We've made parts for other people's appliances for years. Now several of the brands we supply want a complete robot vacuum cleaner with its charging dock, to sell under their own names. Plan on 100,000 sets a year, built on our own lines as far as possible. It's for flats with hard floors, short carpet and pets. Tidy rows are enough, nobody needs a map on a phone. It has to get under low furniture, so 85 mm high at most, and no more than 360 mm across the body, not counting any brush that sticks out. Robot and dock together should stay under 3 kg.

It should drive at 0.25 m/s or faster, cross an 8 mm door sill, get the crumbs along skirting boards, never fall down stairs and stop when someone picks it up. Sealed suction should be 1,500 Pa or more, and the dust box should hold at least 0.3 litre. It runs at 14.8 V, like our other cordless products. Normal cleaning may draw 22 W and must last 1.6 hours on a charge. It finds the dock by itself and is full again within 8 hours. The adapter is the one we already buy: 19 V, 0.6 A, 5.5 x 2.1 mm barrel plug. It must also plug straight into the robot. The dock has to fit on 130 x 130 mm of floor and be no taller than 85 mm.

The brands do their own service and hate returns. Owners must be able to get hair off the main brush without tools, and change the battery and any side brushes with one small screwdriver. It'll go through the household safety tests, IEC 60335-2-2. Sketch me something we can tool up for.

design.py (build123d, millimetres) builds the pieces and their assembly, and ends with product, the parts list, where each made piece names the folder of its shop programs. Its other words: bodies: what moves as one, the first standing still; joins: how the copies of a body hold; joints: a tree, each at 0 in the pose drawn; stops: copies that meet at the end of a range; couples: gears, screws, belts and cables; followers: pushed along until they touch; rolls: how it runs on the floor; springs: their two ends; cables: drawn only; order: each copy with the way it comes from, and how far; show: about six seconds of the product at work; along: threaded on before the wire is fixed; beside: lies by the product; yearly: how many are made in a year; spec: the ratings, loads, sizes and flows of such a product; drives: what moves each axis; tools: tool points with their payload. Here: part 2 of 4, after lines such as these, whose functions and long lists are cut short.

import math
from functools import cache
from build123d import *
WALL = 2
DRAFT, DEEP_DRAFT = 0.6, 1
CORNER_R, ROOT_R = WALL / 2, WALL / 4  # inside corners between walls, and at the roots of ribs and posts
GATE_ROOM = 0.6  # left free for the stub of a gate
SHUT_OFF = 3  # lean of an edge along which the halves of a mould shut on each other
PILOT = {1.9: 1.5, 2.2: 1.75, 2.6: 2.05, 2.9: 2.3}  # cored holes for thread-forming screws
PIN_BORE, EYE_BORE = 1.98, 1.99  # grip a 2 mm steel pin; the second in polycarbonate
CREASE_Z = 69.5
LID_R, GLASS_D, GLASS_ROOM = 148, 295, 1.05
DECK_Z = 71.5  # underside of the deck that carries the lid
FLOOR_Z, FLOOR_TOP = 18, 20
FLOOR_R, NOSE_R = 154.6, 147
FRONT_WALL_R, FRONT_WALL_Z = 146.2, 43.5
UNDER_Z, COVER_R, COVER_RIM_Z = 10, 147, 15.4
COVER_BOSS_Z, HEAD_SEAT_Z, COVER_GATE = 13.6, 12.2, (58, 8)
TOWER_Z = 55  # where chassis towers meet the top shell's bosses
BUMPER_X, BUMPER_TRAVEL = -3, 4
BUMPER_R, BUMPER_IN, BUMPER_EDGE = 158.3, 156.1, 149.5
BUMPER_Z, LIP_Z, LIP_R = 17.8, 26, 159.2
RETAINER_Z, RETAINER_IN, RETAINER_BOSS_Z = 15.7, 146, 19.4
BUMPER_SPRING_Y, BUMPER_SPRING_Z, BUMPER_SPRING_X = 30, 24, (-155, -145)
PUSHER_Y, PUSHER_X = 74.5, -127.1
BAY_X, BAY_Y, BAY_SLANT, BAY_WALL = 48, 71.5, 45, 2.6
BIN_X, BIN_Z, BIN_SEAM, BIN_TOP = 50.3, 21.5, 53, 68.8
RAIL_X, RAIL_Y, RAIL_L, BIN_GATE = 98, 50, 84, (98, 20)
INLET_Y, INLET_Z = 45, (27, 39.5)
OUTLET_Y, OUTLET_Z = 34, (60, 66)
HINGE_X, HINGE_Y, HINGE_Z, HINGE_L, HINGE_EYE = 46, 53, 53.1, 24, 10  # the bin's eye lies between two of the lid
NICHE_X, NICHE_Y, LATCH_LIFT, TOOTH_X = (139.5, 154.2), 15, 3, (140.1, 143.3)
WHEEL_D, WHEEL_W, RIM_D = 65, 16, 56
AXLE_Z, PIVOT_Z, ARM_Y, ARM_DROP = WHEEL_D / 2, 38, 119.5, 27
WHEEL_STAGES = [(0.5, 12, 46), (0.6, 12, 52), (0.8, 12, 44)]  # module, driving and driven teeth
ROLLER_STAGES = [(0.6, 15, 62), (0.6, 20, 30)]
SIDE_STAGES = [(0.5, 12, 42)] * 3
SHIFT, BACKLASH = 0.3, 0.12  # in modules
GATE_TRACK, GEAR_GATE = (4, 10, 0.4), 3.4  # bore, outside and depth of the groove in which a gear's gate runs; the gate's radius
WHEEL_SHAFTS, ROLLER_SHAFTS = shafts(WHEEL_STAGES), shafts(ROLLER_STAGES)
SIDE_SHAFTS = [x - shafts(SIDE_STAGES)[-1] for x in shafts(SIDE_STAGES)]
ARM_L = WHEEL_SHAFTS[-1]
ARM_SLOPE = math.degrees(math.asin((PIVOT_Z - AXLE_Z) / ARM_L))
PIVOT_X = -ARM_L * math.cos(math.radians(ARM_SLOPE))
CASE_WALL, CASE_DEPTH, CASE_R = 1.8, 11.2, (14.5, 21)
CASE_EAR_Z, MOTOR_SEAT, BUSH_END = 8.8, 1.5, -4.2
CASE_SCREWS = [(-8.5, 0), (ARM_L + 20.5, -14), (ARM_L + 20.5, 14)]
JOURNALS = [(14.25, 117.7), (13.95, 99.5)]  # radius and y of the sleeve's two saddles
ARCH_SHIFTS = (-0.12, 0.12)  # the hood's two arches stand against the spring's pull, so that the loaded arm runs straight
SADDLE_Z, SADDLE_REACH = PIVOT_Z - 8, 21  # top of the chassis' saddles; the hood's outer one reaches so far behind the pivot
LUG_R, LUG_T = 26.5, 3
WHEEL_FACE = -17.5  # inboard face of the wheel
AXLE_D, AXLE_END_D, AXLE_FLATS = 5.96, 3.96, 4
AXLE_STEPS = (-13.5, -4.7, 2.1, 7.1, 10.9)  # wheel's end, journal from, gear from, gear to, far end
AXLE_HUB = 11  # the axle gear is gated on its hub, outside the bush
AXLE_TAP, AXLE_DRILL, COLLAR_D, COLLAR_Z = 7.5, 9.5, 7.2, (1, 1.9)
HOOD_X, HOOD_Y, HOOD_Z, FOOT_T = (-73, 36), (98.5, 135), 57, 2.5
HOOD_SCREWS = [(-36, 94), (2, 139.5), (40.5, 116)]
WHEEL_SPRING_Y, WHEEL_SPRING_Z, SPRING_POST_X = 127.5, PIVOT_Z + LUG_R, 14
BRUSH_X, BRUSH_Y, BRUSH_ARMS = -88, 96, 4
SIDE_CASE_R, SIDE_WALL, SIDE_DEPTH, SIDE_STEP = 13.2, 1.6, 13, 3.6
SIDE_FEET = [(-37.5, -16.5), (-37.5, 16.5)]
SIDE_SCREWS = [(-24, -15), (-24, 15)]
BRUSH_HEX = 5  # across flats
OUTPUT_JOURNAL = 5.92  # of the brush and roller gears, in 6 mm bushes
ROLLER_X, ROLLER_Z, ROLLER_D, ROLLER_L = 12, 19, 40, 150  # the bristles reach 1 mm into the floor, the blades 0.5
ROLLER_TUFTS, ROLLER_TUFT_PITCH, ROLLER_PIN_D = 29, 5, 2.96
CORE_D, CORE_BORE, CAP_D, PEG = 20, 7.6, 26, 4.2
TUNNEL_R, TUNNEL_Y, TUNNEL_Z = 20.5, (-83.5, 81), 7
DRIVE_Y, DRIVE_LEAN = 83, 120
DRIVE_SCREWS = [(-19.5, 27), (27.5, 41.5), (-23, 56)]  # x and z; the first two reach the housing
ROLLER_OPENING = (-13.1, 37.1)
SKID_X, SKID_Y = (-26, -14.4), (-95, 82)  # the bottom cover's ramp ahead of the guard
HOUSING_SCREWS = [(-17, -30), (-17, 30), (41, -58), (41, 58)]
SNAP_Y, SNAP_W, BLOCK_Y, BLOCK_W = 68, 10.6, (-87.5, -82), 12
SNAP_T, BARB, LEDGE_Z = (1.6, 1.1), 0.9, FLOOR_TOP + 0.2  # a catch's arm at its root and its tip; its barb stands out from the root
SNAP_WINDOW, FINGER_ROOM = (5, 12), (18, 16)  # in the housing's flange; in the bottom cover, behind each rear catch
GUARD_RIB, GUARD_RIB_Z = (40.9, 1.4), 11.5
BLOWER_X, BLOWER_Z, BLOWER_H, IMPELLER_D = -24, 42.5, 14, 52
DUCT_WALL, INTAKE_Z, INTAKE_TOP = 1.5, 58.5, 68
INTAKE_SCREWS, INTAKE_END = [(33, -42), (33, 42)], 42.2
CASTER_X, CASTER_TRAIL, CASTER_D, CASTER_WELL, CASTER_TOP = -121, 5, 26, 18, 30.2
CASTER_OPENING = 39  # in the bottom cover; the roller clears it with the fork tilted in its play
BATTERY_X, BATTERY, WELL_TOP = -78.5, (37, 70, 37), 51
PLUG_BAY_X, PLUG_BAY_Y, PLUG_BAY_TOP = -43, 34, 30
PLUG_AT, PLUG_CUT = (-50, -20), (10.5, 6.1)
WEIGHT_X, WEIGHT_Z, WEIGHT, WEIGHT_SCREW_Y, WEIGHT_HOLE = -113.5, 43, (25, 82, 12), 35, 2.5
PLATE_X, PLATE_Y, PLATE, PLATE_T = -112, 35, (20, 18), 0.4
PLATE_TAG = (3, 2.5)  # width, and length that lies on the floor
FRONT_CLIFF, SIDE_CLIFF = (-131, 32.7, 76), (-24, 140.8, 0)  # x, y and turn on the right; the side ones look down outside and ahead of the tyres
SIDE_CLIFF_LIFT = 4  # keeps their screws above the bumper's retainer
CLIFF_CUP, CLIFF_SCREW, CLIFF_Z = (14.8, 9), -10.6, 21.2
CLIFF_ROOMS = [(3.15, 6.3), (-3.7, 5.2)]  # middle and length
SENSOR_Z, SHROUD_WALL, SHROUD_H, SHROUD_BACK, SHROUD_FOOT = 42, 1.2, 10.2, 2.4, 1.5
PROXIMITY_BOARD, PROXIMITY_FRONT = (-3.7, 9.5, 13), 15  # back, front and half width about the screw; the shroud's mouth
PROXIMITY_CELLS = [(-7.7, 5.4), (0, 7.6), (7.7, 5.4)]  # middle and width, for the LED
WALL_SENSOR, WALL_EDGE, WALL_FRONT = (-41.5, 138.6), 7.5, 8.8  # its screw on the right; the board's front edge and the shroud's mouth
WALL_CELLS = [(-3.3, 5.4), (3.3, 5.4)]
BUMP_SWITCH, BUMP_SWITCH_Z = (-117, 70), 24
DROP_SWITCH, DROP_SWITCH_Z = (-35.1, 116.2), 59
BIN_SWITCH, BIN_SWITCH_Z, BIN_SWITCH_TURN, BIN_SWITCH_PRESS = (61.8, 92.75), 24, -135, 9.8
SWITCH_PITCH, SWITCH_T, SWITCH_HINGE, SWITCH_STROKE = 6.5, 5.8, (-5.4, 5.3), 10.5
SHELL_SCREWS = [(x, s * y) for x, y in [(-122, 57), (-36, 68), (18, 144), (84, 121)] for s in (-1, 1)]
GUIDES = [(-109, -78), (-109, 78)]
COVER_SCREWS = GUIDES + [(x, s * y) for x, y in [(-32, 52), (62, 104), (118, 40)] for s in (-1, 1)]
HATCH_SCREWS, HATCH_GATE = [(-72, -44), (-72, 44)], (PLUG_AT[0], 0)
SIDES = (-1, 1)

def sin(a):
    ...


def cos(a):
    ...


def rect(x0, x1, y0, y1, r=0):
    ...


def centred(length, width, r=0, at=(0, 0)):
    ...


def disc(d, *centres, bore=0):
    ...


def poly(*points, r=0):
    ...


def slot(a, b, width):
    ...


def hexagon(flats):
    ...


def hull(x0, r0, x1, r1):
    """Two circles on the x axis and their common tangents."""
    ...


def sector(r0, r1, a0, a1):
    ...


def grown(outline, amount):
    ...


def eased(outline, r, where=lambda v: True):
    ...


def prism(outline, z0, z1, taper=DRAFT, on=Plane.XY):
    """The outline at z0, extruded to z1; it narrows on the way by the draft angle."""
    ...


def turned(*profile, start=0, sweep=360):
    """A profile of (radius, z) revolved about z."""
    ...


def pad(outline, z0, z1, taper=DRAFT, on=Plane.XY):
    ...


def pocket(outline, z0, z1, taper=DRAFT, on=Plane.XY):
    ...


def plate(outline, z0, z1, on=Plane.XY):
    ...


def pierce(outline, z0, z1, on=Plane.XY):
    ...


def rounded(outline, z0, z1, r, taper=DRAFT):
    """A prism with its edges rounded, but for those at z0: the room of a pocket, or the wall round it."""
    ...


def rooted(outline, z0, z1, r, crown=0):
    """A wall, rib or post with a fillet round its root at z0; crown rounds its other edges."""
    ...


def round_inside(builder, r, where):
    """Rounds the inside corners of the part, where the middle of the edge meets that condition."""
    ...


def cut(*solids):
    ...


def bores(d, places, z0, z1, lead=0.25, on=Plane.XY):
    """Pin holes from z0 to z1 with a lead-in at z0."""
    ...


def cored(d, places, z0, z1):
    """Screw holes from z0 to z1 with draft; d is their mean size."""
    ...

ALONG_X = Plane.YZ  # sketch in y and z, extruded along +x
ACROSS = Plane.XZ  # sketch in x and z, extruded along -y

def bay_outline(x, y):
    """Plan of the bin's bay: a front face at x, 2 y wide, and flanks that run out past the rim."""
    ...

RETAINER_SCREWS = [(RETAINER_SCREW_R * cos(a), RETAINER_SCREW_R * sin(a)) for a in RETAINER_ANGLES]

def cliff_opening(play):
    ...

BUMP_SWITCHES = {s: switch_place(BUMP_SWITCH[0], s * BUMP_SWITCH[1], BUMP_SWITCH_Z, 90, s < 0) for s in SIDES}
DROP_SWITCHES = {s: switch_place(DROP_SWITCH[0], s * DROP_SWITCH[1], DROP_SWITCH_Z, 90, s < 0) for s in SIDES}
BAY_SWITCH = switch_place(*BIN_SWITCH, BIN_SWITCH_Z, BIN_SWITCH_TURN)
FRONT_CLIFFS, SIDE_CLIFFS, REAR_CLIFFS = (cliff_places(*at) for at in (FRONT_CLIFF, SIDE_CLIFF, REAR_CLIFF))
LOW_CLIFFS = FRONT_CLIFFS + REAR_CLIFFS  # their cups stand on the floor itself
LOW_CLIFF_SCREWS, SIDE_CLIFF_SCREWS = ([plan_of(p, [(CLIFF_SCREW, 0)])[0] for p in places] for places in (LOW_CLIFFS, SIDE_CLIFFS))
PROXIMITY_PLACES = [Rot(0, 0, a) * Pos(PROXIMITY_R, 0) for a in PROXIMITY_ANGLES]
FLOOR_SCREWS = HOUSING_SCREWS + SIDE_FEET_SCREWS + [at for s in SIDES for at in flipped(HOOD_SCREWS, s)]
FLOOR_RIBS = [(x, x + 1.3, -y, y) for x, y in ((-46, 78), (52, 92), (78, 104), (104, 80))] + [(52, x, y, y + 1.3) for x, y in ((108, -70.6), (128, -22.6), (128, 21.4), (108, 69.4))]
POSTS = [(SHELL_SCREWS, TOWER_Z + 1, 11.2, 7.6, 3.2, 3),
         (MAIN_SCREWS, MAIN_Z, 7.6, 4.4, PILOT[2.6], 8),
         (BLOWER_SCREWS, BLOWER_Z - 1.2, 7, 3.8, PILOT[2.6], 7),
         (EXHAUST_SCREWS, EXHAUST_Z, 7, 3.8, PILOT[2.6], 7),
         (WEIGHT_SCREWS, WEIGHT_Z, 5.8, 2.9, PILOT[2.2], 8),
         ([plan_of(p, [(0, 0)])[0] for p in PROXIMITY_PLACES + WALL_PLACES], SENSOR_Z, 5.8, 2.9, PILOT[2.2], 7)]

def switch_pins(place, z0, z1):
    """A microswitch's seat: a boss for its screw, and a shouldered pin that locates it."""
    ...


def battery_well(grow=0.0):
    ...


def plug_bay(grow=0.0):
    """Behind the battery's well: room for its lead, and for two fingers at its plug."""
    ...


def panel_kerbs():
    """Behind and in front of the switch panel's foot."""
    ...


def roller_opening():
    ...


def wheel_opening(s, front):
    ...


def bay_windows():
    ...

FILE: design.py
def make_chassis():
    floor = disc(2 * NOSE_R) + (disc(2 * FLOOR_R) & rect(-8, 160, -160, 160)) + rect(*HOOD_X, -HOOD_Y[1], HOOD_Y[1], 2.8)
    floor += rect(WALL_SENSOR[0] - 3.5, 0, -NOSE_R, NOSE_R, 2)  # under the side sensors
    seat = BUMPER_SPRING_X[1]
    seats = [centred(8, 8.8, at=(seat + 0.5, s * BUMPER_SPRING_Y)) for s in SIDES]
    over_floor = prism(floor + seats, FLOOR_TOP, DECK_Z, 0)
    with BuildPart() as chassis:
        plate(floor + seats, FLOOR_Z, FLOOR_TOP)
        # walls above the floor
        bay = bay_outline(BAY_X, BAY_Y)
        bay_wall = eased(grown(bay, BAY_WALL), BAY_WALL + 2, lambda v: v.X < BAY_X + 1) - eased(bay, 2, lambda v: v.X < BAY_X + 1)
        add(rooted(bay_wall & disc(2 * FLOOR_R - 0.6), FLOOR_TOP, DECK_Z - 0.2, CORNER_R) & over_floor)
        pierce(rect(0, BAY_X - BAY_WALL, -100, 100), FLOOR_TOP, FLOOR_TOP + CORNER_R)  # the roller housing's flange lies against the wall
        cut(turned((LID_R, DECK_Z), (FLOOR_R, CREASE_Z - 3), (FLOOR_R, DECK_Z)), bay_windows())
        for s in SIDES:
            pocket(centred(7, HINGE_L + 1.8, at=(BAY_X - 1.5, s * HINGE_Y)), DECK_Z, HINGE_Z - 8)
        pocket(rect(-8, 8, 0, 8).moved(Location(BIN_SWITCH, BIN_SWITCH_TURN)), DECK_Z, BIN_SWITCH_Z - 1)
        add(rooted(sector(FRONT_WALL_R - 2.2, FRONT_WALL_R, 123, 237), FLOOR_TOP, FRONT_WALL_Z, 0.7))
        for place in PROXIMITY_PLACES:  # a notch aims each board
            pierce(centred(30, 2 * PROXIMITY_BOARD[2] + 0.3).moved(place), FRONT_WALL_Z, SENSOR_Z)
        for kerb, height in zip(panel_kerbs(), (9, 2.5)):
            pad(kerb, FLOOR_TOP, FLOOR_TOP + height)
        for s, block in zip(SIDES, seats):
            pocket(rect(-135, -115, s * (PUSHER_Y - 4), s * (PUSHER_Y + 4)), FRONT_WALL_Z, BUMP_SWITCH_Z - 1)
            pad((block - disc(2 * FRONT_WALL_R - 2)) - centred(8, 5.5, at=(seat - 4, s * BUMPER_SPRING_Y)), FLOOR_TOP, BUMPER_SPRING_Z + 4)
            add(rooted(sector(FLOOR_R - 2.9, FLOOR_R - 0.5, *sorted((s * 86, s * 92.6))), FLOOR_TOP, CREASE_Z - 3, CORNER_R) & over_floor)  # closes the gap behind the bumper
            plate(centred(RAIL_L, 1.5, at=(RAIL_X, s * (RAIL_Y + 1.75))), FLOOR_TOP, BIN_Z - 0.2)  # rails for the bin
            for r, y in JOURNALS:  # lower saddles of the wheel arm; the inner one locates the hood
                pad(centred(2 * r + 0.4, 2.2, at=(PIVOT_X, s * y)), FLOOR_TOP, SADDLE_Z)
                pierce(disc(2 * r + 0.4, (PIVOT_X, PIVOT_Z)), -s * y - 2, -s * y + 2, ACROSS)
            switch_pins(BUMP_SWITCHES[s], FLOOR_TOP, BUMP_SWITCH_Z)
            tie = rect(WEIGHT_X - 8, BATTERY_X - BATTERY[0] / 2 - 1.5, s * (WEIGHT_SCREW_Y - 0.8), s * (WEIGHT_SCREW_Y + 0.8))
            add(rooted(tie, FLOOR_TOP, WEIGHT_Z, ROOT_R))  # ties the weight's post to the well
        switch_pins(BAY_SWITCH, FLOOR_TOP, BIN_SWITCH_Z)
        # wells and posts
        add(rooted(battery_well(WALL), FLOOR_TOP, WELL_TOP + WALL, CORNER_R, crown=WALL))
        add(rooted(plug_bay(WALL), FLOOR_TOP, PLUG_BAY_TOP + WALL, CORNER_R, crown=WALL))
        add(rooted(battery_well(WALL) + plug_bay(WALL), FLOOR_Z, UNDER_Z + WALL, ROOT_R))
        add(rooted(disc(2 * (CASTER_WELL + WALL), (CASTER_X, 0)), FLOOR_TOP, CASTER_TOP + WALL, CORNER_R, crown=WALL))
        add(rooted(disc(10.4, (CASTER_X, 0)), CASTER_TOP + WALL, CASTER_TOP + 8.8, CORNER_R))
        for places, top, outside, core, hole, grip in POSTS:
            add(rooted(disc(outside, *places), FLOOR_TOP, top, 0.7))
        plate(disc(4.6, *LOW_CLIFF_SCREWS), FLOOR_TOP, CLIFF_Z)
        pad(disc(4.7, *SIDE_CLIFF_SCREWS), FLOOR_TOP, CLIFF_Z + SIDE_CLIFF_LIFT - 1.2)
        plate(disc(4.4, *SIDE_CLIFF_SCREWS), CLIFF_Z + SIDE_CLIFF_LIFT - 1.2, CLIFF_Z + SIDE_CLIFF_LIFT)
        for s, place in zip(SIDES, SIDE_CLIFFS):  # a collar lifts each side cup
            collar = rect(-CLIFF_CUP[0] / 2 - 2, CLIFF_CUP[0] / 2 + 2, -s * 2.8, s * (CLIFF_CUP[1] / 2 + 1.6)) - cliff_opening(0.15)
            pad(collar.moved(place), FLOOR_TOP, FLOOR_TOP + SIDE_CLIFF_LIFT)
        # below the floor
        for ends in ((-75, -58), (-52, 52), (58, 75)):  # rim for the bottom cover
            add(rooted(sector(COVER_R - 2.2, COVER_R - 0.2, *ends), FLOOR_Z, COVER_RIM_Z, ROOT_R))
        pad(disc(6, *COVER_SCREWS, *HATCH_SCREWS), FLOOR_Z, COVER_BOSS_Z)
        pad(disc(5.8, *FLOOR_SCREWS), FLOOR_Z, COVER_BOSS_Z, DEEP_DRAFT)
        plate(disc(4.6, *LOW_CLIFF_SCREWS), FLOOR_Z, COVER_RIM_Z - 0.3)
        cut(turned((COVER_R - 11.4, UNDER_Z + WALL + 0.2), (COVER_R - 3.1, UNDER_Z + WALL + 0.2), (COVER_R - 3.1, COVER_RIM_Z + 0.2)))  # clears the cover's bevel
        for s in SIDES:
            pad(centred(PLATE[0] - 2, PLATE[1] - 1.8, 1.5, (PLATE_X, s * PLATE_Y)) - centred(PLATE[0] - 5, PLATE[1] - 4.8, 0.5, (PLATE_X, s * PLATE_Y)),
                FLOOR_Z, UNDER_Z + 0.1)  # backs the charging plate
        for rib in FLOOR_RIBS:
            add(rooted(rect(*rib), FLOOR_Z, UNDER_Z + WALL + 0.2, ROOT_R))
        # hollows and openings
        cut(rounded(battery_well(), UNDER_Z + WALL, WELL_TOP, CORNER_R), rounded(plug_bay(), UNDER_Z + WALL, PLUG_BAY_TOP, CORNER_R))
        pierce(centred(*PLUG_CUT, at=PLUG_AT), PLUG_BAY_TOP, PLUG_BAY_TOP + WALL)
        cut(rounded(disc(2 * CASTER_WELL, (CASTER_X, 0)), FLOOR_Z, CASTER_TOP, CORNER_R))
        bores(6.25, [(CASTER_X, 0)], CASTER_TOP, CASTER_TOP + 9, 0.4)
        for places, top, outside, core, hole, grip in POSTS:
            pocket(disc(core, *places), FLOOR_Z, top - grip)
            bores(hole, places, top, top - grip)
        bores(6.3, SHELL_SCREWS, TOWER_Z + 1, TOWER_Z, 0.4)
        bores(PILOT[2.6], COVER_SCREWS + HATCH_SCREWS, COVER_BOSS_Z, FLOOR_TOP)
        bores(PILOT[2.6], FLOOR_SCREWS, FLOOR_TOP, COVER_BOSS_Z)
        bores(PILOT[2.2], LOW_CLIFF_SCREWS, CLIFF_Z, COVER_BOSS_Z)
        bores(PILOT[2.2], SIDE_CLIFF_SCREWS, CLIFF_Z + SIDE_CLIFF_LIFT, FLOOR_Z)
        pierce(slot(BIN_GATE, (FLOOR_R, BIN_GATE[1]), 6), FLOOR_TOP, FLOOR_TOP - GATE_ROOM)  # the stub of the bin's sprue runs in this groove
        openings = [roller_opening(), rect(TOOTH_X[0] - 0.3, TOOTH_X[1], -4.4, 4.4)]  # the latch's tooth bears on this slot's rear edge
        openings += [cliff_opening(0.15).moved(p) for p in LOW_CLIFFS + SIDE_CLIFFS]
        for s in SIDES:
            openings += [wheel_opening(s, -63), disc(13.8, (BRUSH_X, s * BRUSH_Y))]
            openings += [centred(PLATE_TAG[0] + 0.8, 1.4, at=(PLATE_X, s * PLATE_Y + t * (PLATE[1] / 2 - PLATE_T / 2))) for t in SIDES]
        pierce(Compound(openings), FLOOR_Z, FLOOR_TOP)
    return chassis.part


def screw_cups(places):
    """Cups that sink the heads of screws in the underside."""
    with Locations(*places):
        add(turned((0, UNDER_Z + 1), (4.5, UNDER_Z + 1), (4.2, COVER_BOSS_Z), (0, COVER_BOSS_Z)))
    pierce(disc(5.8, *places), UNDER_Z, HEAD_SEAT_Z)
    pierce(disc(2.9, *places), UNDER_Z, COVER_BOSS_Z)


def hatch_outline(play=0.0):
    return rect(BATTERY_X - BATTERY[0] / 2 - 1.8 - play, PLUG_BAY_X + 1.2 + play, -50.5 - play, 50.5 + play, 4 + play)


def skid(inset=0.0):
    """The ramp that lifts the robot over a sill or a mat's edge before the guard meets it; with an inset, its hollow."""
    (x0, x1), top = SKID_X, UNDER_Z + WALL
    slope = (UNDER_Z - GUARD_Z) / (x1 - 1 - x0)
    side = poly((x0 - 10, UNDER_Z + 10 * slope), (x1 - 1, GUARD_Z), (x1 + 1, GUARD_Z), (x1 + 1, UNDER_Z + 10 * slope)).moved(Pos(0, 1.1 * inset))
    return prism(side, -100, 100, 0, ACROSS) & prism(rect(x0 - 6, x1 - inset, SKID_Y[0] + inset, SKID_Y[1] - inset), top, GUARD_Z - 1, DEEP_DRAFT)


def make_bottom_cover():
    flat = COVER_R - 11
    with BuildPart() as cover:
        add(turned((0, UNDER_Z), (flat, UNDER_Z), (COVER_R, COVER_RIM_Z - 0.6), (COVER_R, COVER_RIM_Z), (COVER_R - 3.1, COVER_RIM_Z),
                   (flat - 0.4, UNDER_Z + WALL), (0, UNDER_Z + WALL)))
        add(skid())
        cut(skid(WALL))
        screw_cups(COVER_SCREWS)
        openings = [roller_opening(), hatch_outline(0.25), disc(CASTER_OPENING, (CASTER_X, 0))]
        openings += [cliff_opening(0.2).moved(p) for p in LOW_CLIFFS]
        for s, cliff in zip(SIDES, SIDE_CLIFFS):
            openings += [wheel_opening(s, -52), disc(25, (BRUSH_X, s * BRUSH_Y)), centred(PLATE[0] + 0.5, PLATE[1] + 0.5, at=(PLATE_X, s * PLATE_Y)),
                         (cliff_opening(0.2) + rect(-CLIFF_CUP[0] / 2 - 0.2, CLIFF_CUP[0] / 2 + 0.2, 0, s * 12)).moved(cliff)]
        openings += [centred(2.4, 11, at=(x, s * SNAP_Y)) for x in ROLLER_OPENING for s in SIDES]  # the guard's catches pass here
        behind = ROLLER_OPENING[1] + FINGER_ROOM[0] / 2 - 3
        openings += [centred(*FINGER_ROOM, 3, (behind, s * SNAP_Y)) for s in SIDES]  # a fingertip reaches the rear catches here
        for opening in openings:
            pierce(opening, UNDER_Z, COVER_RIM_Z)
        pad(disc(4.6, COVER_GATE), UNDER_Z + WALL - 0.2, COVER_RIM_Z)  # the sprue's stub
        pierce(centred(28, 70, 3, (84, 0)), UNDER_Z, UNDER_Z + 0.3)  # rating label's recess
    return cover.part


def make_battery_hatch():
    with BuildPart() as hatch:
        plate(hatch_outline(), UNDER_Z, UNDER_Z + WALL)
        screw_cups(HATCH_SCREWS)
        pad(disc(2.2, HATCH_GATE), UNDER_Z + WALL, COVER_BOSS_Z)  # the sprue's stub
    return hatch.part


def make_retainer():
    with BuildPart() as retainer:
        ring = sector(RETAINER_IN, BUMPER_IN - 0.1, 91, 269)
        for x, y in GUIDES:  # the slots guide the bumper and end its travel
            x -= BUMPER_X
            ring += rect(x - 26, x + 6, y - 6.5, y + 6.5, 3) & disc(2 * RETAINER_IN + 4)
            ring -= slot((x - BUMPER_TRAVEL + 0.2, y), (x - 0.2, y), 6.4)
        ring -= rect(SIDE_CLIFF[0] - CLIFF_CUP[0] / 2 - BUMPER_X - BUMPER_TRAVEL - 0.6, 0, -RETAINER_IN, RETAINER_IN)  # clears the side cliff cups
        plate(ring, RETAINER_Z, BUMPER_Z)
        plate(disc(7, *RETAINER_SCREWS), BUMPER_Z, RETAINER_BOSS_Z)
        pierce(disc(4.5, *RETAINER_SCREWS), RETAINER_Z, RETAINER_Z + 2)
        pierce(disc(2.4, *RETAINER_SCREWS), RETAINER_Z, RETAINER_BOSS_Z)
    return retainer.part


def make_cliff_cup():
    """Opaque, so that light reaches the second only by way of the floor."""
    with BuildPart() as cup:
        plate(centred(CLIFF_CUP[0] + 1.6, CLIFF_CUP[1] + 2, 2), FLOOR_TOP, CLIFF_Z)
        pad(centred(*CLIFF_CUP, 1.5), FLOOR_TOP, UNDER_Z + 0.5)
        for x, length in CLIFF_ROOMS:
            pocket(centred(length, CLIFF_CUP[1] - 2.2, 0.5, (x, 0)), CLIFF_Z, UNDER_Z + 1.6)
            pierce(disc(3.6, (x, 0)), UNDER_Z, UNDER_Z + 1.6)
    return cup.part


def behind_mouth(x):
    """All behind the face in which a shroud's mouths lie; it leans, as the mould's halves shut on it."""
    return prism(rect(x - 60, x, -40, 40), 0, SHROUD_H, SHUT_OFF)


def cell_rooms(cells):
    """The rooms of a shroud, open toward the front."""
    return Compound([rect(SHROUD_BACK + SHROUD_WALL, 20, y - width / 2, y + width / 2) for y, width in cells])


def sensor_shroud(cells, edge, front):
    """Black cells keep each infrared part from its neighbours' light. The foot lies under the board's screw, and toes over the board's front edge clock it."""
    half = cells[-1][0] + cells[-1][1] / 2 + SHROUD_WALL
    with BuildPart() as shroud:
        pad(rect(SHROUD_BACK, front, -half, half), 0, SHROUD_H)
        fillet([e for e in shroud.edges() if e.center().Z > 1 and e.center().X < front - 1], 1.5 * SHROUD_WALL)
        add(behind_mouth(front), mode=Mode.INTERSECT)
        plate(rect(edge + 0.1, front, -half, half), 0, -0.8)
        cut(rounded(cell_rooms(cells), 0, SHROUD_H - SHROUD_WALL, SHROUD_WALL / 2))
        pierce(cell_rooms(cells), 0, -0.8)
        plate(disc(5.6) + rect(0, SHROUD_BACK + 0.6, -2.8, 2.8) - disc(2.4), 0, SHROUD_FOOT)
    return shroud.part


def make_proximity_shroud():
    return sensor_shroud(PROXIMITY_CELLS, PROXIMITY_BOARD[1], PROXIMITY_FRONT)


def make_wall_shroud():
    return sensor_shroud(WALL_CELLS, WALL_EDGE, WALL_FRONT)


def make_nose_weight():
    """Balances the full bin: it keeps 3 N on the caster, more than the wheels' rated torque or the dock's contacts take off it."""
    with BuildPart() as weight:
        plate(centred(*WEIGHT[:2]), 0, WEIGHT[2])
        pierce(disc(WEIGHT_HOLE, *[(0, s * WEIGHT_SCREW_Y) for s in SIDES]), 0, WEIGHT[2])
    return weight.part


PLATE_Z, PLATE_BEND = UNDER_Z + 0.1 - PLATE_T, 0.5
PLATE_LEG = [(PLATE[0] / 2, UNDER_Z + WALL), (PLATE[0] / 2 + 1.5, UNDER_Z + WALL), (PLATE[0] / 2 + 1.5, FLOOR_Z - 2)]  # half a leg's outline: x and z
PLATE_TAG_Z = FLOOR_TOP - PLATE_BEND + math.pi / 2 * (PLATE_BEND + PLATE_T / 2) + PLATE_TAG[1]  # a tag's end before it is bent


def charging_plate(bent):
    """A shallow channel. Each leg ends in a tag that passes the chassis' floor and is bent over on it; the lead is soldered to one."""
    half, tag = PLATE[1] / 2, PLATE_TAG[0] / 2
    with BuildPart() as contact:
        top = FLOOR_TOP if bent else PLATE_TAG_Z + 5
        outside = rect(-half, half, PLATE_Z, top + PLATE_T, PLATE_BEND + PLATE_T)
        inside = rect(PLATE_T - half, half - PLATE_T, PLATE_Z + PLATE_T, top, PLATE_BEND)
        between_tags = centred(2 * (half - PLATE_T - PLATE_BEND - PLATE_TAG[1]), 5, at=(0, top))
        plate(outside - inside - between_tags, -15, 15, ALONG_X)
        leg = [(PLATE[0] / 2, 0), *PLATE_LEG, (tag, PLATE_LEG[-1][1]), (tag, PLATE_TAG_Z)]
        add(prism(poly(*leg, *[(-x, z) for x, z in leg[::-1]]), -15, 15, 0, ACROSS), mode=Mode.INTERSECT)
    return contact.part


def make_charging_plate():
    return charging_plate(True)


def make_caster_fork():
    axle = (CASTER_TRAIL, CASTER_D / 2)
    with BuildPart() as fork:
        plate(disc(2 * CASTER_WELL - 2), CASTER_TOP - 2.4, CASTER_TOP - 0.4)
        add(turned((0, CASTER_TOP - 0.4), (5, CASTER_TOP - 0.4), (5, CASTER_TOP), (3.05, CASTER_TOP), (2.93, CASTER_TOP + 8.6), (2.6, CASTER_TOP + 9), (0, CASTER_TOP + 9)))
        cheek = poly((-13.8, CASTER_TOP - 2), (12, CASTER_TOP - 2), (axle[0] + 3.5, axle[1] - 4), (-2.5, 3.5), (-13.5, UNDER_Z + 1))  # its ski leads a sill under the roller
        for s in SIDES:
            add(prism(eased(cheek, 3, lambda v: v.Y < 20), -12, 12, 0, ACROSS) & prism(centred(40, 2.5, at=(0, s * 8.4)), CASTER_TOP - 2, 3))
        pierce(disc(PIN_BORE, axle), -12, 12, ACROSS)
        bores(PILOT[2.9], [(0, 0)], CASTER_TOP + 9, CASTER_TOP - 3)
    return fork.part


def make_caster_roller():
    r = CASTER_D / 2
    with BuildPart() as roller:
        with BuildSketch(Plane.XZ):
            with BuildLine():
                ThreePointArc((r - 2, -6.8), (r, 0), (r - 2, 6.8))
                Polyline((r - 2, 6.8), (1.1, 7), (1.1, -7), (r - 2, -6.8))
            make_face()
        revolve(axis=Axis.Z)
        for s in SIDES:
            pocket(disc(2 * r - 7, bore=5.6), s * 7, s * 1)
    return roller.part


# ======================================================================== gears
def tip_radius(module, count, shift):
    return module * (count / 2 + 1 + shift)


def teeth(module, count, driven):
    """An involute outline, 20 degrees. A driving gear has a tooth on +x, a driven one a gap on -x."""
    shift = -SHIFT if driven else SHIFT
    pitch = module * count / 2
    base, tip, root = pitch * cos(20), tip_radius(module, count, shift), pitch - module * (1.25 - shift)
    involute = lambda r: math.sqrt((r / base) ** 2 - 1) - math.acos(base / r)
    half = lambda r: math.degrees((math.pi / 2 + 2 * shift * math.tan(math.radians(20)) - BACKLASH / 2) / count + involute(pitch) - involute(max(r, base)))
    foot = max(base, root)
    flank = (foot, (foot + tip) / 2, tip)
    at = lambda r, a: (r * cos(a), r * sin(a), 0)
    edges = []
    for k in range(count):
        a = (k + 0.5) * 360 / count + 180 if driven else k * 360 / count
        for s in SIDES:
            edges.append(Edge.make_three_point_arc(*[at(r, a + s * half(r)) for r in flank]))
            if root < base:
                edges.append(Edge.make_line(at(root, a + s * half(root)), at(base, a + s * half(root))))
        edges.append(Edge.make_line(at(tip, a - half(tip)), at(tip, a + half(tip))))
        edges.append(Edge.make_line(at(root, a + half(root)), at(root, a + 360 / count - half(root))))
    return Face(Wire(edges))


def gear_wheel(stage, z0, z1, hub):
    """The driven wheel of a stage: a toothed rim on a thinner web."""
    module, _, count = stage
    plate(teeth(module, count, True), z0, z1)
    dish = disc(module * (count - 3.1) - 3, bore=hub)
    pierce(dish, z0, (z0 + z1) / 2 - 0.8)
    pierce(dish, (z0 + z1) / 2 + 0.8, z1)


def cluster(stages, k, wheel, pinion):
    """The wheel of stage k and the pinion of the next in one piece; wheel and pinion are their heights."""
    module, count, _ = stages[k + 1]
    with BuildPart() as gear:
        gear_wheel(stages[k], *wheel, 2 * tip_radius(module, count, SHIFT) + 0.4)
        plate(teeth(module, count, False), *pinion)
        pierce(disc(2.15), 0, 15)
    return gear.part


def pinion(stage, shaft):
    with BuildPart() as gear:
        plate(teeth(*stage[:2], False), 0, PINION_W)
        pierce(disc(shaft), 0, PINION_W)
    return gear.part


PINION_W = 4.5


@cache
def make_motor_pinion():
    return pinion(WHEEL_STAGES[0], 2)


def make_roller_pinion():
    return pinion(ROLLER_STAGES[0], 2.3)


@cache
def make_first_gear():
    return cluster(WHEEL_STAGES, 0, (2.1, 6.1), (6.1, 10.9))


@cache
def make_second_gear():
    return cluster(WHEEL_STAGES, 1, (7.4, 10.9), (2.1, 7.4))


def keyed(d, flats):
    return disc(d) & centred(2 * d, flats)


@cache
def make_axle_gear():
    with BuildPart() as gear:
        gear_wheel(WHEEL_STAGES[2], *AXLE_STEPS[2:4], AXLE_HUB)
        pierce(keyed(AXLE_D - 0.05, AXLE_FLATS), 0, 10)
    return gear.part


@cache
def make_side_gear():
    return cluster(SIDE_STAGES, 0, (1.9 + SIDE_STEP, 5.1 + SIDE_STEP), (1.9, 1.9 + SIDE_STEP))


@cache
def make_brush_gear():
    with BuildPart() as gear:
        gear_wheel(SIDE_STAGES[2], 1.9, 5.1, 8)
        plate(disc(OUTPUT_JOURNAL), 1.9, -5.2)
        pad(hexagon(BRUSH_HEX), -5.2, -12)
        bores(PILOT[2.2], [(0, 0)], -12, 6)
    return gear.part


def make_roller_cluster():
    return cluster(ROLLER_STAGES, 0, (6.9, 10.9), (2.1, 6.9))


def make_roller_gear():
    with BuildPart() as gear:
        gear_wheel(ROLLER_STAGES[1], 2.1, 6.9 - GATE_ROOM, 8)  # its gate passes under the cluster's wheel
        plate(disc(OUTPUT_JOURNAL), 2.1, -4.6)
        pad(centred(PEG, PEG, 0.6), -4.6, -10)
        chamfer(gear.faces().sort_by(Axis.Z)[0].edges(), 0.4)
        pierce(disc(1.8), -10, 7)
    return gear.part


# ======================================================================== wheel modules
def arm_plane(s):
    return Plane((PIVOT_X, s * ARM_Y, PIVOT_Z), x_dir=(cos(ARM_SLOPE), 0, -sin(ARM_SLOPE)), z_dir=(0, s, 0))


def case_outline(inset=0.0):
    return hull(0, CASE_R[0] - inset, ARM_L, CASE_R[1] - inset)

def case_ears(d):
    return [slot(at, (ARM_L + (at[0] - ARM_L) * 0.8, at[1] * 0.8), d) for at in CASE_SCREWS[1:]]


def gate_track(x, face, way):
    """A shallow groove round a gear's pin, which clears the stub of the gear's gate."""
    bore, outside, depth = GATE_TRACK
    pierce(disc(outside, (x, 0), bore=bore), face, face + way * depth)


def face_screws(motor):
    return [(0, s * motor["holes"]) for s in SIDES]


def motor_seat(motor, z0, z1, heads=None):
    """Holes for a can motor's boss and its two face screws, whose heads may be sunk to a level."""
    pierce(disc(motor["boss"] + 0.1) + disc(motor["thread"] + 0.3, *face_screws(motor)), z0, z1)
    if heads:
        pierce(disc(2 * motor["thread"] + 0.4, *face_screws(motor)), heads, z1)


SPRING_EYE = (-LUG_R * cos(ARM_SLOPE), WHEEL_SPRING_Y - ARM_Y)  # y and z in the right arm


@cache
def make_right_gear_case():
    upright = Rot(0, 0, -ARM_SLOPE)
    bore = WHEEL_MOTOR["d"] / 2 + 0.2
    with BuildPart() as case:
        pad(case_outline(), CASE_DEPTH, 0, DEEP_DRAFT)
        lug = rect(-LUG_T / 2, LUG_T / 2, -CASE_R[0] + 1, -LUG_R - 3)
        pad(lug.moved(upright), CASE_DEPTH, 0)  # carries the spring, ends the drop and trips the switch
        round_inside(case, LUG_T / 2, lambda p: p.Y < 0)
        pierce(disc(1.6, SPRING_EYE), -10, 5, ALONG_X)
        for ear in case_ears(5.4):
            pad(ear, CASE_EAR_Z, 0)
        cut(rounded(case_outline(CASE_WALL), CASE_DEPTH, CASE_WALL, CASE_WALL / 2, DEEP_DRAFT))
        pad(disc(5.2, CASE_SCREWS[0]), CASE_WALL, CASE_EAR_Z)
        (near, _), (far, y) = JOURNALS
        add(turned((bore, 0), (near + 0.01, 0), (far - 0.05, y - ARM_Y - 1.7), (bore + 0.35, y - ARM_Y - 1.7)))  # sleeve round the motor: the arm's journal
        pad(disc(12.6, (ARM_L, 0)), 0, BUSH_END, DEEP_DRAFT)
        round_inside(case, 0.8, lambda p: abs(p.Z) < 0.01 and not near - 1 < p.length < near + 1)
        add(rooted(disc(2 * near), 0, -1, ROOT_R) & prism(case_outline(0.4) - disc(2 * near - 1), 0, -ROOT_R, 0))  # small, for the saddle beside it
        plate(disc(4, *[(x, 0) for x in WHEEL_SHAFTS[1:3]]), CASE_WALL, 2)
        gate_track(WHEEL_SHAFTS[1], CASE_WALL, -1)
        pierce(disc(9.4, (ARM_L, 0)), CASE_WALL, BUSH_END + 5)
        bores(8.96, [(ARM_L, 0)], BUSH_END + 5, BUSH_END, 0.2)
        bores(PIN_BORE, [(x, 0) for x in WHEEL_SHAFTS[1:3]], 2, 0, 0.15)
        bores(PILOT[2.2], CASE_SCREWS, CASE_EAR_Z, CASE_WALL)
        motor_seat(WHEEL_MOTOR, 0, CASE_WALL, MOTOR_SEAT)
    return case.part


def make_left_gear_case():
    with BuildPart() as case:
        add(make_right_gear_case().mirror(Plane.XZ))
    return case.part


@cache
def make_gear_cover():
    top, boss = CASE_DEPTH + CASE_WALL, AXLE_STEPS[3] + 0.3 + GATE_ROOM
    with BuildPart() as cover:
        plate(case_outline() + case_ears(7.2), CASE_DEPTH, top)
        plate(disc(6.8, *CASE_SCREWS), CASE_DEPTH, CASE_EAR_Z)
        pad(disc(11.6, (ARM_L, 0)), CASE_DEPTH, boss)  # ends short of its bush, clear of the axle gear's gate
        gate_track(WHEEL_SHAFTS[2], CASE_DEPTH, 1)
        pierce(disc(4.6, *CASE_SCREWS), top, CASE_EAR_Z + 2)
        pierce(disc(2.4, *CASE_SCREWS), top, CASE_EAR_Z)
        bores(7.96, [(ARM_L, 0)], boss, AXLE_STEPS[3] + 4.3, 0.3)
        bores(2.05, [(x, 0) for x in WHEEL_SHAFTS[1:3]], CASE_DEPTH, top)
    return cover.part


def make_axle():
    end, journal, gear, stub, far = AXLE_STEPS
    r, small = AXLE_D / 2, AXLE_END_D / 2
    with BuildPart() as axle:
        add(turned((0, end), (r - 0.3, end), (r, end + 0.3), (r, stub - 0.3), (r - 0.3, stub), (small, stub), (small, far - 0.3), (small - 0.3, far), (0, far)))
        plate(disc(COLLAR_D), *COLLAR_Z)  # keeps the axle in its bush
        for s in SIDES:
            for seat in ((end, journal), (gear, stub)):
                pierce(rect(-4, 4, s * AXLE_FLATS / 2, s * 4), *seat)
        cut(turned((0, end), (1.25, end), (1.25, end + AXLE_TAP), (1.025, end + AXLE_TAP), (1.025, end + AXLE_DRILL), (0, end + AXLE_DRILL + 0.6)))  # M2.5
    return axle.part


def wheel_rim():
    """The hub's outside, solid: a flange, and a seat with six keys for the tyre."""
    r = RIM_D / 2
    rim = turned((0, 0), (r + 1.5, 0), (r + 1.5, 1.2), (r, 1.2), (r - 0.16, WHEEL_W), (0, WHEEL_W))
    return rim.fuse(*[prism(rect(r - 1, r + 1.2, -1, 1), 1.2, WHEEL_W - 3).moved(Rot(0, 0, a)) for a in range(30, 360, 60)])


@cache
def make_wheel_hub():
    seat, r, boss = AXLE_STEPS[0] - WHEEL_FACE, RIM_D / 2, AXLE_STEPS[1] - WHEEL_FACE + 0.2
    with BuildPart() as hub:
        add(wheel_rim())
        cut(turned((r - 1.84, WHEEL_W), (r - 2, WALL), (5, WALL), (4.85, boss), (0, boss), (0, WHEEL_W)))
        round_inside(hub, CORNER_R, lambda p: abs(p.Z - WALL) < 0.01)
        with PolarLocations(0, 6):
            add(rooted(rect(4, r - 1, -0.7, 0.7), WALL, 10, ROOT_R))
        pocket(keyed(AXLE_D - 0.06, AXLE_FLATS - 0.06), seat, WHEEL_W, -0.5)  # the screw draws it tight onto both flats
        pierce(disc(5.6), 0, seat - 1.8)
        pierce(disc(2.7), 0, seat)
    return hub.part


TREAD_BLOCKS = 30


@cache
def make_tyre():
    r = WHEEL_D / 2
    with BuildPart() as tyre:
        add(turned((0, 0), (r - 1, 0), (r - 0.1, 1.5), (r, WHEEL_W / 2), (r - 0.1, WHEEL_W - 1.5), (r - 1, WHEEL_W), (0, WHEEL_W)))
        cut(wheel_rim())
        for z0, z1, stagger in ((0, WHEEL_W / 2 - 1, 0), (WHEEL_W, WHEEL_W / 2 + 1, 180 / TREAD_BLOCKS)):
            with PolarLocations(0, TREAD_BLOCKS, stagger):
                pierce(rect(r - 1.4, r + 1, -1.2, 1.2), z0, z1)
    return tyre.part


def hood_shape(inset=0.0):
    """A box over the arm and an arch over the tyre, with round edges."""
    r, roof = 2.7 - 0.9 * inset, HOOD_Z - inset
    box = rounded(rect(HOOD_X[0] + inset, HOOD_X[1] - inset, HOOD_Y[0] + inset, HOOD_Y[1] - inset), FLOOR_TOP, roof, r)
    width = prism(rect(-50, 50, HOOD_Y[0] + inset, ARM_Y + 2.2 - inset), FLOOR_TOP, DECK_Z)
    arch = (prism(disc(WHEEL_D + 7 - 2 * inset, (0, AXLE_Z)), -140, -90, 0, ACROSS) & width).solid()
    arch = arch.fillet(r, [e for e in arch.edges() if e.geom_type != GeomType.LINE])
    return box.solid() + (arch & prism(centred(100, 400), roof - 4, DECK_Z, 0))


def saddle_gate(journal, y, shift, reach=2):
    """An arch with upright cheeks, which holds the arm's sleeve from above, in front and behind."""
    x, r = PIVOT_X + shift, journal + 0.15
    foot = r + 0.2 + abs(shift)
    gate = disc(2 * r, (x, PIVOT_Z)) + poly((x - r, PIVOT_Z), (x + r, PIVOT_Z), (x + foot, FLOOR_Z), (x - foot, FLOOR_Z))
    return prism(gate, -y - reach, -y + reach, 0, ACROSS)


def hook_sides():
    """The sides of the spring's hook lean, as the mould's halves shut on each other along them."""
    return prism(centred(24, 4, at=(SPRING_POST_X, WHEEL_SPRING_Y)), HOOD_Z - 1, DECK_Z, SHUT_OFF)


def hook_window():
    return rect(SPRING_POST_X + 2.6, SPRING_POST_X + 6, WHEEL_SPRING_Y - 3, WHEEL_SPRING_Y + 3)


@cache
def make_right_hood():
    roof = HOOD_Z - WALL
    stop = PIVOT_X + (HOOD_Z - PIVOT_Z) * math.tan(math.radians(ARM_DROP)) + (LUG_T / 2 - 0.03) / cos(ARM_DROP)
    with BuildPart() as hood:
        add(hood_shape())
        for x, y in HOOD_SCREWS:
            pad(slot((x, y), (min(x, HOOD_X[1] - 2), min(max(y, HOOD_Y[0] + 2), HOOD_Y[1] - 2)), 7), FLOOR_TOP, FLOOR_TOP + FOOT_T)
        cut(hood_shape(WALL))
        outer = JOURNALS[0][1]
        saddle = rect(HOOD_X[0] + 1.6, PIVOT_X + SADDLE_REACH, outer - 1.35, outer + 1.35)
        add(rooted(saddle, roof, SADDLE_Z + 1, ROOT_R))  # outer saddle: its rear cheek takes the spring's pull
        round_inside(hood, CORNER_R, lambda p: abs(p.Z - HOOD_Z) < 0.01 and abs(p.X) < 1)
        cut(*[saddle_gate(*journal, shift) for journal, shift in zip(JOURNALS, ARCH_SHIFTS)])
        plate(centred(2, 5, at=(0, ARM_Y + 9)), roof, AXLE_Z + CASE_R[1])  # upper stop of the arm
        pierce(rect(PIVOT_X - 2.5, stop, ARM_Y - 0.3, ARM_Y + CASE_DEPTH + 0.5), roof - ROOT_R, HOOD_Z)  # the lug's slot; its end is the lower stop
        x, z = SPRING_POST_X, WHEEL_SPRING_Z
        hook = poly((x - 9.9, roof), (x + 2.8, roof), (x + 2.95, z + 1.5), (x + 4.4, z + 1.5), (x + 4.4, z + 3.5), (x + 0.05, z + 3.5),
                    (x - 0.05, z - 3.8), (x - 9.9, HOOD_Z + 0.3))  # with a gusset under the spring
        pierce(hook_window(), roof, HOOD_Z)
        add(prism(hook, -140, -110, 0, ACROSS) & hook_sides())
        plate(disc(4.4, (DROP_SWITCH[0], DROP_SWITCH[1] - SWITCH_PITCH / 2)), roof, roof - 1)
        switch_pins(DROP_SWITCHES[1], HOOD_Z, DROP_SWITCH_Z)
        pierce(disc(2.9, *HOOD_SCREWS), FLOOR_TOP, FLOOR_TOP + FOOT_T)
    return hood.part


def make_left_hood():
    with BuildPart() as hood:
        add(make_right_hood().mirror(Plane.XZ))
    return hood.part


# ======================================================================== side brush drive
def side_outline(inset=0.0):
    return slot((SIDE_SHAFTS[0], 0), (0, 0), 2 * (SIDE_CASE_R - inset))


def side_ears(places, d):
    return [slot(at, (at[0], math.copysign(SIDE_CASE_R - 1, at[1])), d) for at in places]


def bush_seat(at, floor):
    """Grips an output bush in the case's floor; the outer end has draft."""
    bores(9.96, [at], floor, floor - 6, 0.3)
    pocket(disc(10.1, at), floor - 6, floor - 3.2, DEEP_DRAFT)


@cache
def make_side_case():
    pins = [(x, 0) for x in SIDE_SHAFTS[1:3]]
    with BuildPart() as case:
        pad(side_outline() + side_ears(SIDE_SCREWS, 5.2), 0, SIDE_DEPTH, DEEP_DRAFT)
        pad(Compound(side_ears(SIDE_FEET, 6.4)), 0, FOOT_T)
        pocket(side_outline(SIDE_WALL), SIDE_DEPTH, SIDE_WALL)
        round_inside(case, SIDE_WALL / 2, lambda p: abs(p.Z - SIDE_WALL) < 0.01)
        pad(disc(13.5), 0, SIDE_WALL - 6, DEEP_DRAFT)
        pad(disc(4.4, pins[0]), SIDE_WALL, 1.8 + SIDE_STEP, DEEP_DRAFT)
        plate(disc(4.4, pins[1]), SIDE_WALL, 1.8)
        bush_seat((0, 0), SIDE_WALL)
        pierce(disc(PIN_BORE, *pins), 0, 6)
        cored(PILOT[2.2], SIDE_SCREWS, SIDE_DEPTH, SIDE_DEPTH - 6.5)
        pierce(disc(2.9, *SIDE_FEET), 0, FOOT_T)
    return case.part


def make_side_cover():
    top, pins = SIDE_DEPTH + 1.8, [(x, 0) for x in SIDE_SHAFTS[1:3]]
    with BuildPart() as cover:
        plate(side_outline(0.1) + side_ears(SIDE_SCREWS, 4.8), SIDE_DEPTH, top)
        for x, z in ((pins[0][0], 5.4 + 2 * SIDE_STEP), (pins[1][0], 5.4 + SIDE_STEP), (0, 5.4)):  # keep each gear at its level
            pad(disc(4.4, (x, 0)), SIDE_DEPTH, z)
        pierce(disc(2.05, *pins, (0, 0)) + disc(2.4, *SIDE_SCREWS), 5, top)
        with Locations((SIDE_SHAFTS[0], 0)):
            motor_seat(SIDE_MOTOR, SIDE_DEPTH, top)
    return cover.part


# ======================================================================== roller and its drive
DRIVE = Plane((ROLLER_X + ROLLER_SHAFTS[-1] * cos(DRIVE_LEAN), DRIVE_Y, ROLLER_Z + ROLLER_SHAFTS[-1] * sin(DRIVE_LEAN)),
              x_dir=(-cos(DRIVE_LEAN), 0, -sin(DRIVE_LEAN)), z_dir=(0, 1, 0))
DRIVE_HOLES = [tuple(DRIVE.to_local_coords(Vector(x, DRIVE_Y, z)))[:2] for x, z in DRIVE_SCREWS]
ROLLER = Plane((ROLLER_X, 0, ROLLER_Z), x_dir=DRIVE.x_dir, z_dir=(0, 1, 0))


def drive_stages(inset=0.0):
    """Plan of the case round each pair of gears."""
    motor, middle, out = ROLLER_SHAFTS
    return hull(motor, 14.5 - inset, middle, 22 - inset), hull(middle, 21.9 - inset, out, 12 - inset)


def drive_outline(inset=0.0):
    (motor, middle, _), (first, second) = ROLLER_SHAFTS, drive_stages(inset)
    plan = first + second
    if not inset:
        for at, x in zip(DRIVE_HOLES, (middle, middle, motor)):
            plan += slot(at, (x + (at[0] - x) * 0.8, at[1] * 0.8), 5.4)
    return plan


def make_drive_case():
    _, middle, out = ROLLER_SHAFTS
    with BuildPart() as case:
        pad(drive_outline(), CASE_DEPTH, 0, DEEP_DRAFT)
        for room in drive_stages(CASE_WALL):
            cut(rounded(room, CASE_DEPTH, CASE_WALL, CASE_WALL / 2))
        pad(disc(13.5, (out, 0)), 0, CASE_WALL - 6, DEEP_DRAFT)
        plate(disc(4, (middle, 0)), CASE_WALL, 2)
        bush_seat((out, 0), CASE_WALL)
        bores(PIN_BORE, [(middle, 0)], 2, 0, 0.15)
        cored(2.6, DRIVE_HOLES[:2], 0, CASE_DEPTH)
        cored(PILOT[2.2], DRIVE_HOLES[2:], CASE_DEPTH, CASE_DEPTH - 9)
        motor_seat(ROLLER_MOTOR, 0, CASE_WALL, MOTOR_SEAT)
    return case.part


def make_drive_cover():
    _, middle, out = ROLLER_SHAFTS
    with BuildPart() as cover:
        plate(drive_outline(), CASE_DEPTH, CASE_DEPTH + CASE_WALL)
        pad(disc(3, (out + 6.5, 0)), CASE_DEPTH, 7.2 - GATE_ROOM)  # keeps the output gear in its bush
        gate_track(middle, CASE_DEPTH, 1)
        pierce(disc(2.05, (middle, 0)) + disc(2.4, *DRIVE_HOLES), CASE_DEPTH, CASE_DEPTH + CASE_WALL)
    return cover.part


def tunnel_plan(grow=0.0):
    """Plan of the roller's tunnel, the throat behind it and the pocket for the bearing block."""
    return [rect(-30, 60, TUNNEL_Y[0] - grow, TUNNEL_Y[1] + 5 * grow),
            rect(ROLLER_X, BAY_X - BAY_WALL - 0.1 if grow else 50, -INLET_Y - 0.2 - grow, INLET_Y + 0.2 + grow),
            rect(ROLLER_X - 6.3 - grow, ROLLER_X + 6.3 + grow, BLOCK_Y[0] - 6 - grow, TUNNEL_Y[0] + 3)]


def tunnel_room():
    barrel, throat, block = tunnel_plan()
    x, r = ROLLER_X, TUNNEL_R
    arch = disc(2 * r, (x, ROLLER_Z)) + poly((x - r, ROLLER_Z), (x + r, ROLLER_Z), (x + r + 0.15, TUNNEL_Z - 1), (x - r - 0.15, TUNNEL_Z - 1))
    room = prism(arch, -100, 100, 0, ACROSS) & prism(barrel, TUNNEL_Z, 45)
    return room + prism(throat, TUNNEL_Z, INLET_Z[1] + 0.3) + prism(block, TUNNEL_Z, ROLLER_Z + 6.1)


def drive_pins():
    return [prism(disc(13.7, (ROLLER_X, ROLLER_Z)), -DRIVE_Y - 1, -TUNNEL_Y[1] + 0.5, 0, ACROSS),
            *prism(disc(PILOT[2.2], *DRIVE_SCREWS[:2]), -DRIVE_Y - 1, -DRIVE_Y + 7, 0, ACROSS).solids()]


def throat_coves():
    """Fillets outside the throat, where its sides meet the tunnel's vault and the flange."""
    r, flange, side = TUNNEL_R + WALL, FLOOR_TOP + WALL, INLET_Y + WALL
    section = rect(r - 1, r, -side - 2, side + 2) + rect(r - 1, r + CORNER_R + 0.2, -side, side)
    section = eased(section, CORNER_R, lambda v: abs(v.X - r) < 0.01 and abs(v.Y) < side + 1) - rect(0, 2 * r, 1 - side, side - 1)
    rings = [Solid.revolve(face, 360, Axis.Y).moved(Pos(ROLLER_X, 0, ROLLER_Z)) for face in section.faces()]
    feet = rooted(rect(ROLLER_X, 60, -side - 0.2, side + 0.2), flange, flange + 2, CORNER_R) - prism(centred(200, 2 * side - 2), flange, flange + 2, 0)
    rear = BAY_X - BAY_WALL - 0.2
    over_vault = prism(rect(ROLLER_X + 0.5, rear, -60, 60), flange, INLET_Z[1] + 0.3 + WALL)
    over_flange = prism(rect(ROLLER_X + r - 1, rear, -60, 60), flange, flange + 2)
    return [ring & over_vault for ring in rings] + [foot & over_flange for foot in feet.solids()]


def make_roller_housing():
    barrel, throat, block = tunnel_plan(WALL)
    flange, outside, roof = FLOOR_TOP + WALL, TUNNEL_R + WALL, INLET_Z[1] + 0.3 + WALL
    with BuildPart() as housing:
        plate(rect(-22.5, BAY_X - BAY_WALL - 0.1, -98, DRIVE_Y + 3, 2), FLOOR_TOP, flange)
        add(prism(disc(2 * outside, (ROLLER_X, ROLLER_Z)), -100, 100, 0, ACROSS) & prism(barrel, flange, 45))
        pad(throat, flange, roof)
        pad(block, flange, ROLLER_Z + 6.1 + WALL)
        pad((barrel & rect(ROLLER_X - outside, ROLLER_X + outside, -100, 100)) + throat + block, FLOOR_TOP, TUNNEL_Z)
        for x, z in DRIVE_SCREWS[:2]:  # blocks that the gearbox is screwed to
            pad(rect(x - 2.4, x + 2.4, DRIVE_Y - 8, DRIVE_Y + 2), flange, z + 2.6)
        pad(disc(5.6, *INTAKE_SCREWS), INLET_Z[1] + 1, INTAKE_Z)
        pierce(rect(-30, 60, DRIVE_Y, 110), 0, 60)
        cut(tunnel_room(), *drive_pins())
        for corners in (lambda p: abs(abs(p.X - ROLLER_X) - outside) < 0.5 and abs(p.Z - FLOOR_TOP - WALL / 2) < WALL,  # tunnel and flange
                        lambda p: abs(p.Z - ROLLER_Z - TUNNEL_R) < 0.1 and abs(p.Y) > ROLLER_L / 2 and abs(p.X - ROLLER_X) < 1,  # tunnel and end walls
                        lambda p: abs(abs(p.Y) - INLET_Y) < 0.5 and p.X > ROLLER_X + 5,  # throat and its roof
                        lambda p: abs(p.Y - BLOCK_Y[0]) < 6.1 and abs(p.X - ROLLER_X) < 6.5 and TUNNEL_Z < p.Z < ROLLER_Z + 7 and p.Y < TUNNEL_Y[0] - 1):  # block's pocket
            round_inside(housing, CORNER_R, corners)
        round_inside(housing, CORNER_R, lambda p: p.Y < TUNNEL_Y[0] - 1 and p.Z > flange - 0.1
                     and (7 < abs(p.X - ROLLER_X) < 9 or p.Z > ROLLER_Z + 8))  # outside the block's pocket
        for corners in (lambda p: TUNNEL_Z + 5 < p.Z < FLOOR_TOP + 0.1 and p.Y < TUNNEL_Y[0] - 1.5,  # under the flange
                        lambda p: abs(p.Z - flange) < 0.01 and p.Y < TUNNEL_Y[0] - 1.5,  # on it
                        lambda p: abs(p.Z - (TUNNEL_Z + FLOOR_TOP) / 2) < 1 and abs(abs(p.Y) - INLET_Y - WALL) < 0.3):  # skirt and throat
            round_inside(housing, ROOT_R, corners)
        for cove in throat_coves():
            add(cove)
        bores(PILOT[2.6], INTAKE_SCREWS, INTAKE_Z, INLET_Z[1] + 2)
        pierce(disc(2.9, *HOUSING_SCREWS), FLOOR_TOP, flange)
        for x in ROLLER_OPENING:  # windows for the guard's catches
            pierce(centred(*SNAP_WINDOW, at=(x, -SNAP_Y)) + centred(*SNAP_WINDOW, at=(x, SNAP_Y)), FLOOR_TOP - CORNER_R, flange + CORNER_R)
    return housing.part


GUARD_Z, RAMP_X, RAMP_END = TUNNEL_Z - WALL, 30, BAY_X - BAY_WALL - 0.3
GUARD_SLOPE = [(RAMP_X, TUNNEL_Z - 0.5), (RAMP_X + 2.2, TUNNEL_Z - 0.5), (RAMP_END, INLET_Z[0] - 3.4), (RAMP_END, INLET_Z[0] - 0.9)]


def ramp_sides(x=0):
    """The width of the guard's ramp, from x rearward."""
    return prism(rect(x, 60, -INLET_Y + 0.3, INLET_Y - 0.3), GUARD_Z, 30, SHUT_OFF)


def catch_sides(x, s):
    """The width of one of the guard's catches, which tapers to its barb."""
    return prism(centred(20, SNAP_W, at=(x, s * SNAP_Y)), GUARD_Z, 25, SHUT_OFF)


def make_roller_guard():
    """It hooks on at the front and latches at the rear. With both rear catches pressed forward it swings down and unhooks."""
    front, back = ROLLER_OPENING[0] + 0.2, ROLLER_OPENING[1] - 0.2
    left, right = TUNNEL_Y[0] + WALL, TUNNEL_Y[1] - WALL
    with BuildPart() as guard:
        frame = rect(front, back, BLOCK_Y[0] - 8, DRIVE_Y - 0.4, 2) - rect(ROLLER_X - 17, RAMP_X, left, right, 2)
        plate(frame, GUARD_Z, TUNNEL_Z)
        cut(ramp_sides(RAMP_X + 2.4))
        add(prism(poly(*GUARD_SLOPE), -60, 60, 0, ACROSS) & ramp_sides())  # leads the dirt up to the bin
        backing = poly((RAMP_X, GUARD_Z), (RAMP_X, GUARD_Z - 1), (RAMP_X + 1, GUARD_Z - 1), (RAMP_X + 2.3, GUARD_Z))  # of the rubber lip, which wipes the floor
        plate(backing, -ROLLER_L / 2, ROLLER_L / 2, ACROSS)
        pad(centred(10, 2, at=(ROLLER_X, BLOCK_Y[0] + 1.8)), TUNNEL_Z, ROLLER_Z - 6)  # under the bearing block
        pad(centred(10, 2, at=(ROLLER_X, BLOCK_Y[0] - 1.1)), TUNNEL_Z, ROLLER_Z + 2)  # behind it
        for y in (left - WALL / 2, right + WALL / 2):  # end ribs keep the frame from twisting and locate it in the tunnel
            pad(centred(*GUARD_RIB, 0.6, (ROLLER_X, y)), TUNNEL_Z, GUARD_RIB_Z)
        for x, way in ((front, -1), (back, 1)):  # catches with square ledges over the chassis floor
            arm = poly((x, GUARD_Z), (x - way * SNAP_T[0], GUARD_Z), (x - way * SNAP_T[1], FLOOR_TOP + 3), (x - way * 0.3, FLOOR_TOP + 3),
                       (x + way * BARB, LEDGE_Z + 0.5), (x + way * BARB, LEDGE_Z), (x + way * 0.15, LEDGE_Z))
            for s in SIDES:
                add(prism(arm, -100, 100, 0, ACROSS) & catch_sides(x, s))
    return guard.part


LIP = (ROLLER_L, TUNNEL_Z, 1)


def make_guard_lip():
    with BuildPart() as lip:
        plate(centred(*LIP[:2], 0.5), 0, LIP[2])
    return lip.part


def tee(play=0.0, reach=CORE_D / 2 + 1):
    """Section of a strip's root, or with play of its slot in the core, lying along +x."""
    r = CORE_D / 2
    return rect(r - 3.4 - play, r - 1.6 + play, -2 - play, 2 + play) + rect(r - 2, reach, -0.9 - play, 0.9 + play)


def core_section():
    return disc(CORE_D) - centred(CORE_BORE, CORE_BORE, 0.6) - [tee(0.1).moved(Rot(0, 0, a)) for a in range(0, 360, 90)]


def blade_section():
    r = CORE_D / 2
    return tee(0, r + 0.5) + poly((r, -0.9), (ROLLER_D / 2 - 0.5, -0.4), (ROLLER_D / 2 - 0.5, 0.4), (r, 0.9))


def make_roller_core():
    with BuildPart() as core:
        plate(core_section(), -ROLLER_L / 2, ROLLER_L / 2)
    return core.part


def make_roller_blade():
    with BuildPart() as blade:
        plate(blade_section(), -ROLLER_L / 2, ROLLER_L / 2)
    return blade.part


def make_bristle_strip():
    """Its tufts stand a quarter pitch off the middle: the second strip, turned end for end, sweeps between those of the first."""
    tufts = [(0, (k - (ROLLER_TUFTS - 1) / 2 + 0.25) * ROLLER_TUFT_PITCH) for k in range(ROLLER_TUFTS)]
    with BuildPart() as strip:
        plate(tee(0, CORE_D / 2 + 0.5), -ROLLER_L / 2, ROLLER_L / 2)
        plate(disc(2.6, *tufts), CORE_D / 2 + 0.3, ROLLER_D / 2, ALONG_X)
    return strip.part


def roller_cap():
    """A flange that keeps hair from the bearing, and a square plug for the core."""
    plate(disc(CAP_D), 0, WALL)
    plate(centred(CORE_BORE + 0.04, CORE_BORE + 0.04, 0.7), 0, -2.8)
    pad(centred(CORE_BORE - 0.1, CORE_BORE - 0.1, 0.7), -2.8, -8)


def make_drive_cap():
    with BuildPart() as cap:
        roller_cap()
        plate(disc(8.4), WALL, WALL + 1.2)
        pierce(centred(PEG + 0.3, PEG + 0.3, 0.3), -8, WALL + 1.2)
    return cap.part


def make_idle_cap():
    with BuildPart() as cap:
        roller_cap()
        pad(disc(7), WALL, -BLOCK_Y[1] - ROLLER_L / 2 - 0.3)
        bores(ROLLER_PIN_D - 0.06, [(0, 0)], -BLOCK_Y[1] - ROLLER_L / 2 - 0.3, -8)
    return cap.part


def make_bearing_block():
    with BuildPart() as block:
        pad(centred(BLOCK_W, BLOCK_W, 3), 0, BLOCK_Y[1] - BLOCK_Y[0])
        bores(5.96, [(0, 0)], 0, 4, 0.3)
    return block.part


# ======================================================================== ducts, filters and latch
def intake_outline(inset=0.0):
    return hull(BLOWER_X, 16.5 - inset, 50, OUTLET_Y + 3 - inset) & rect(-60, 60 if inset else INTAKE_END, -60, 60)
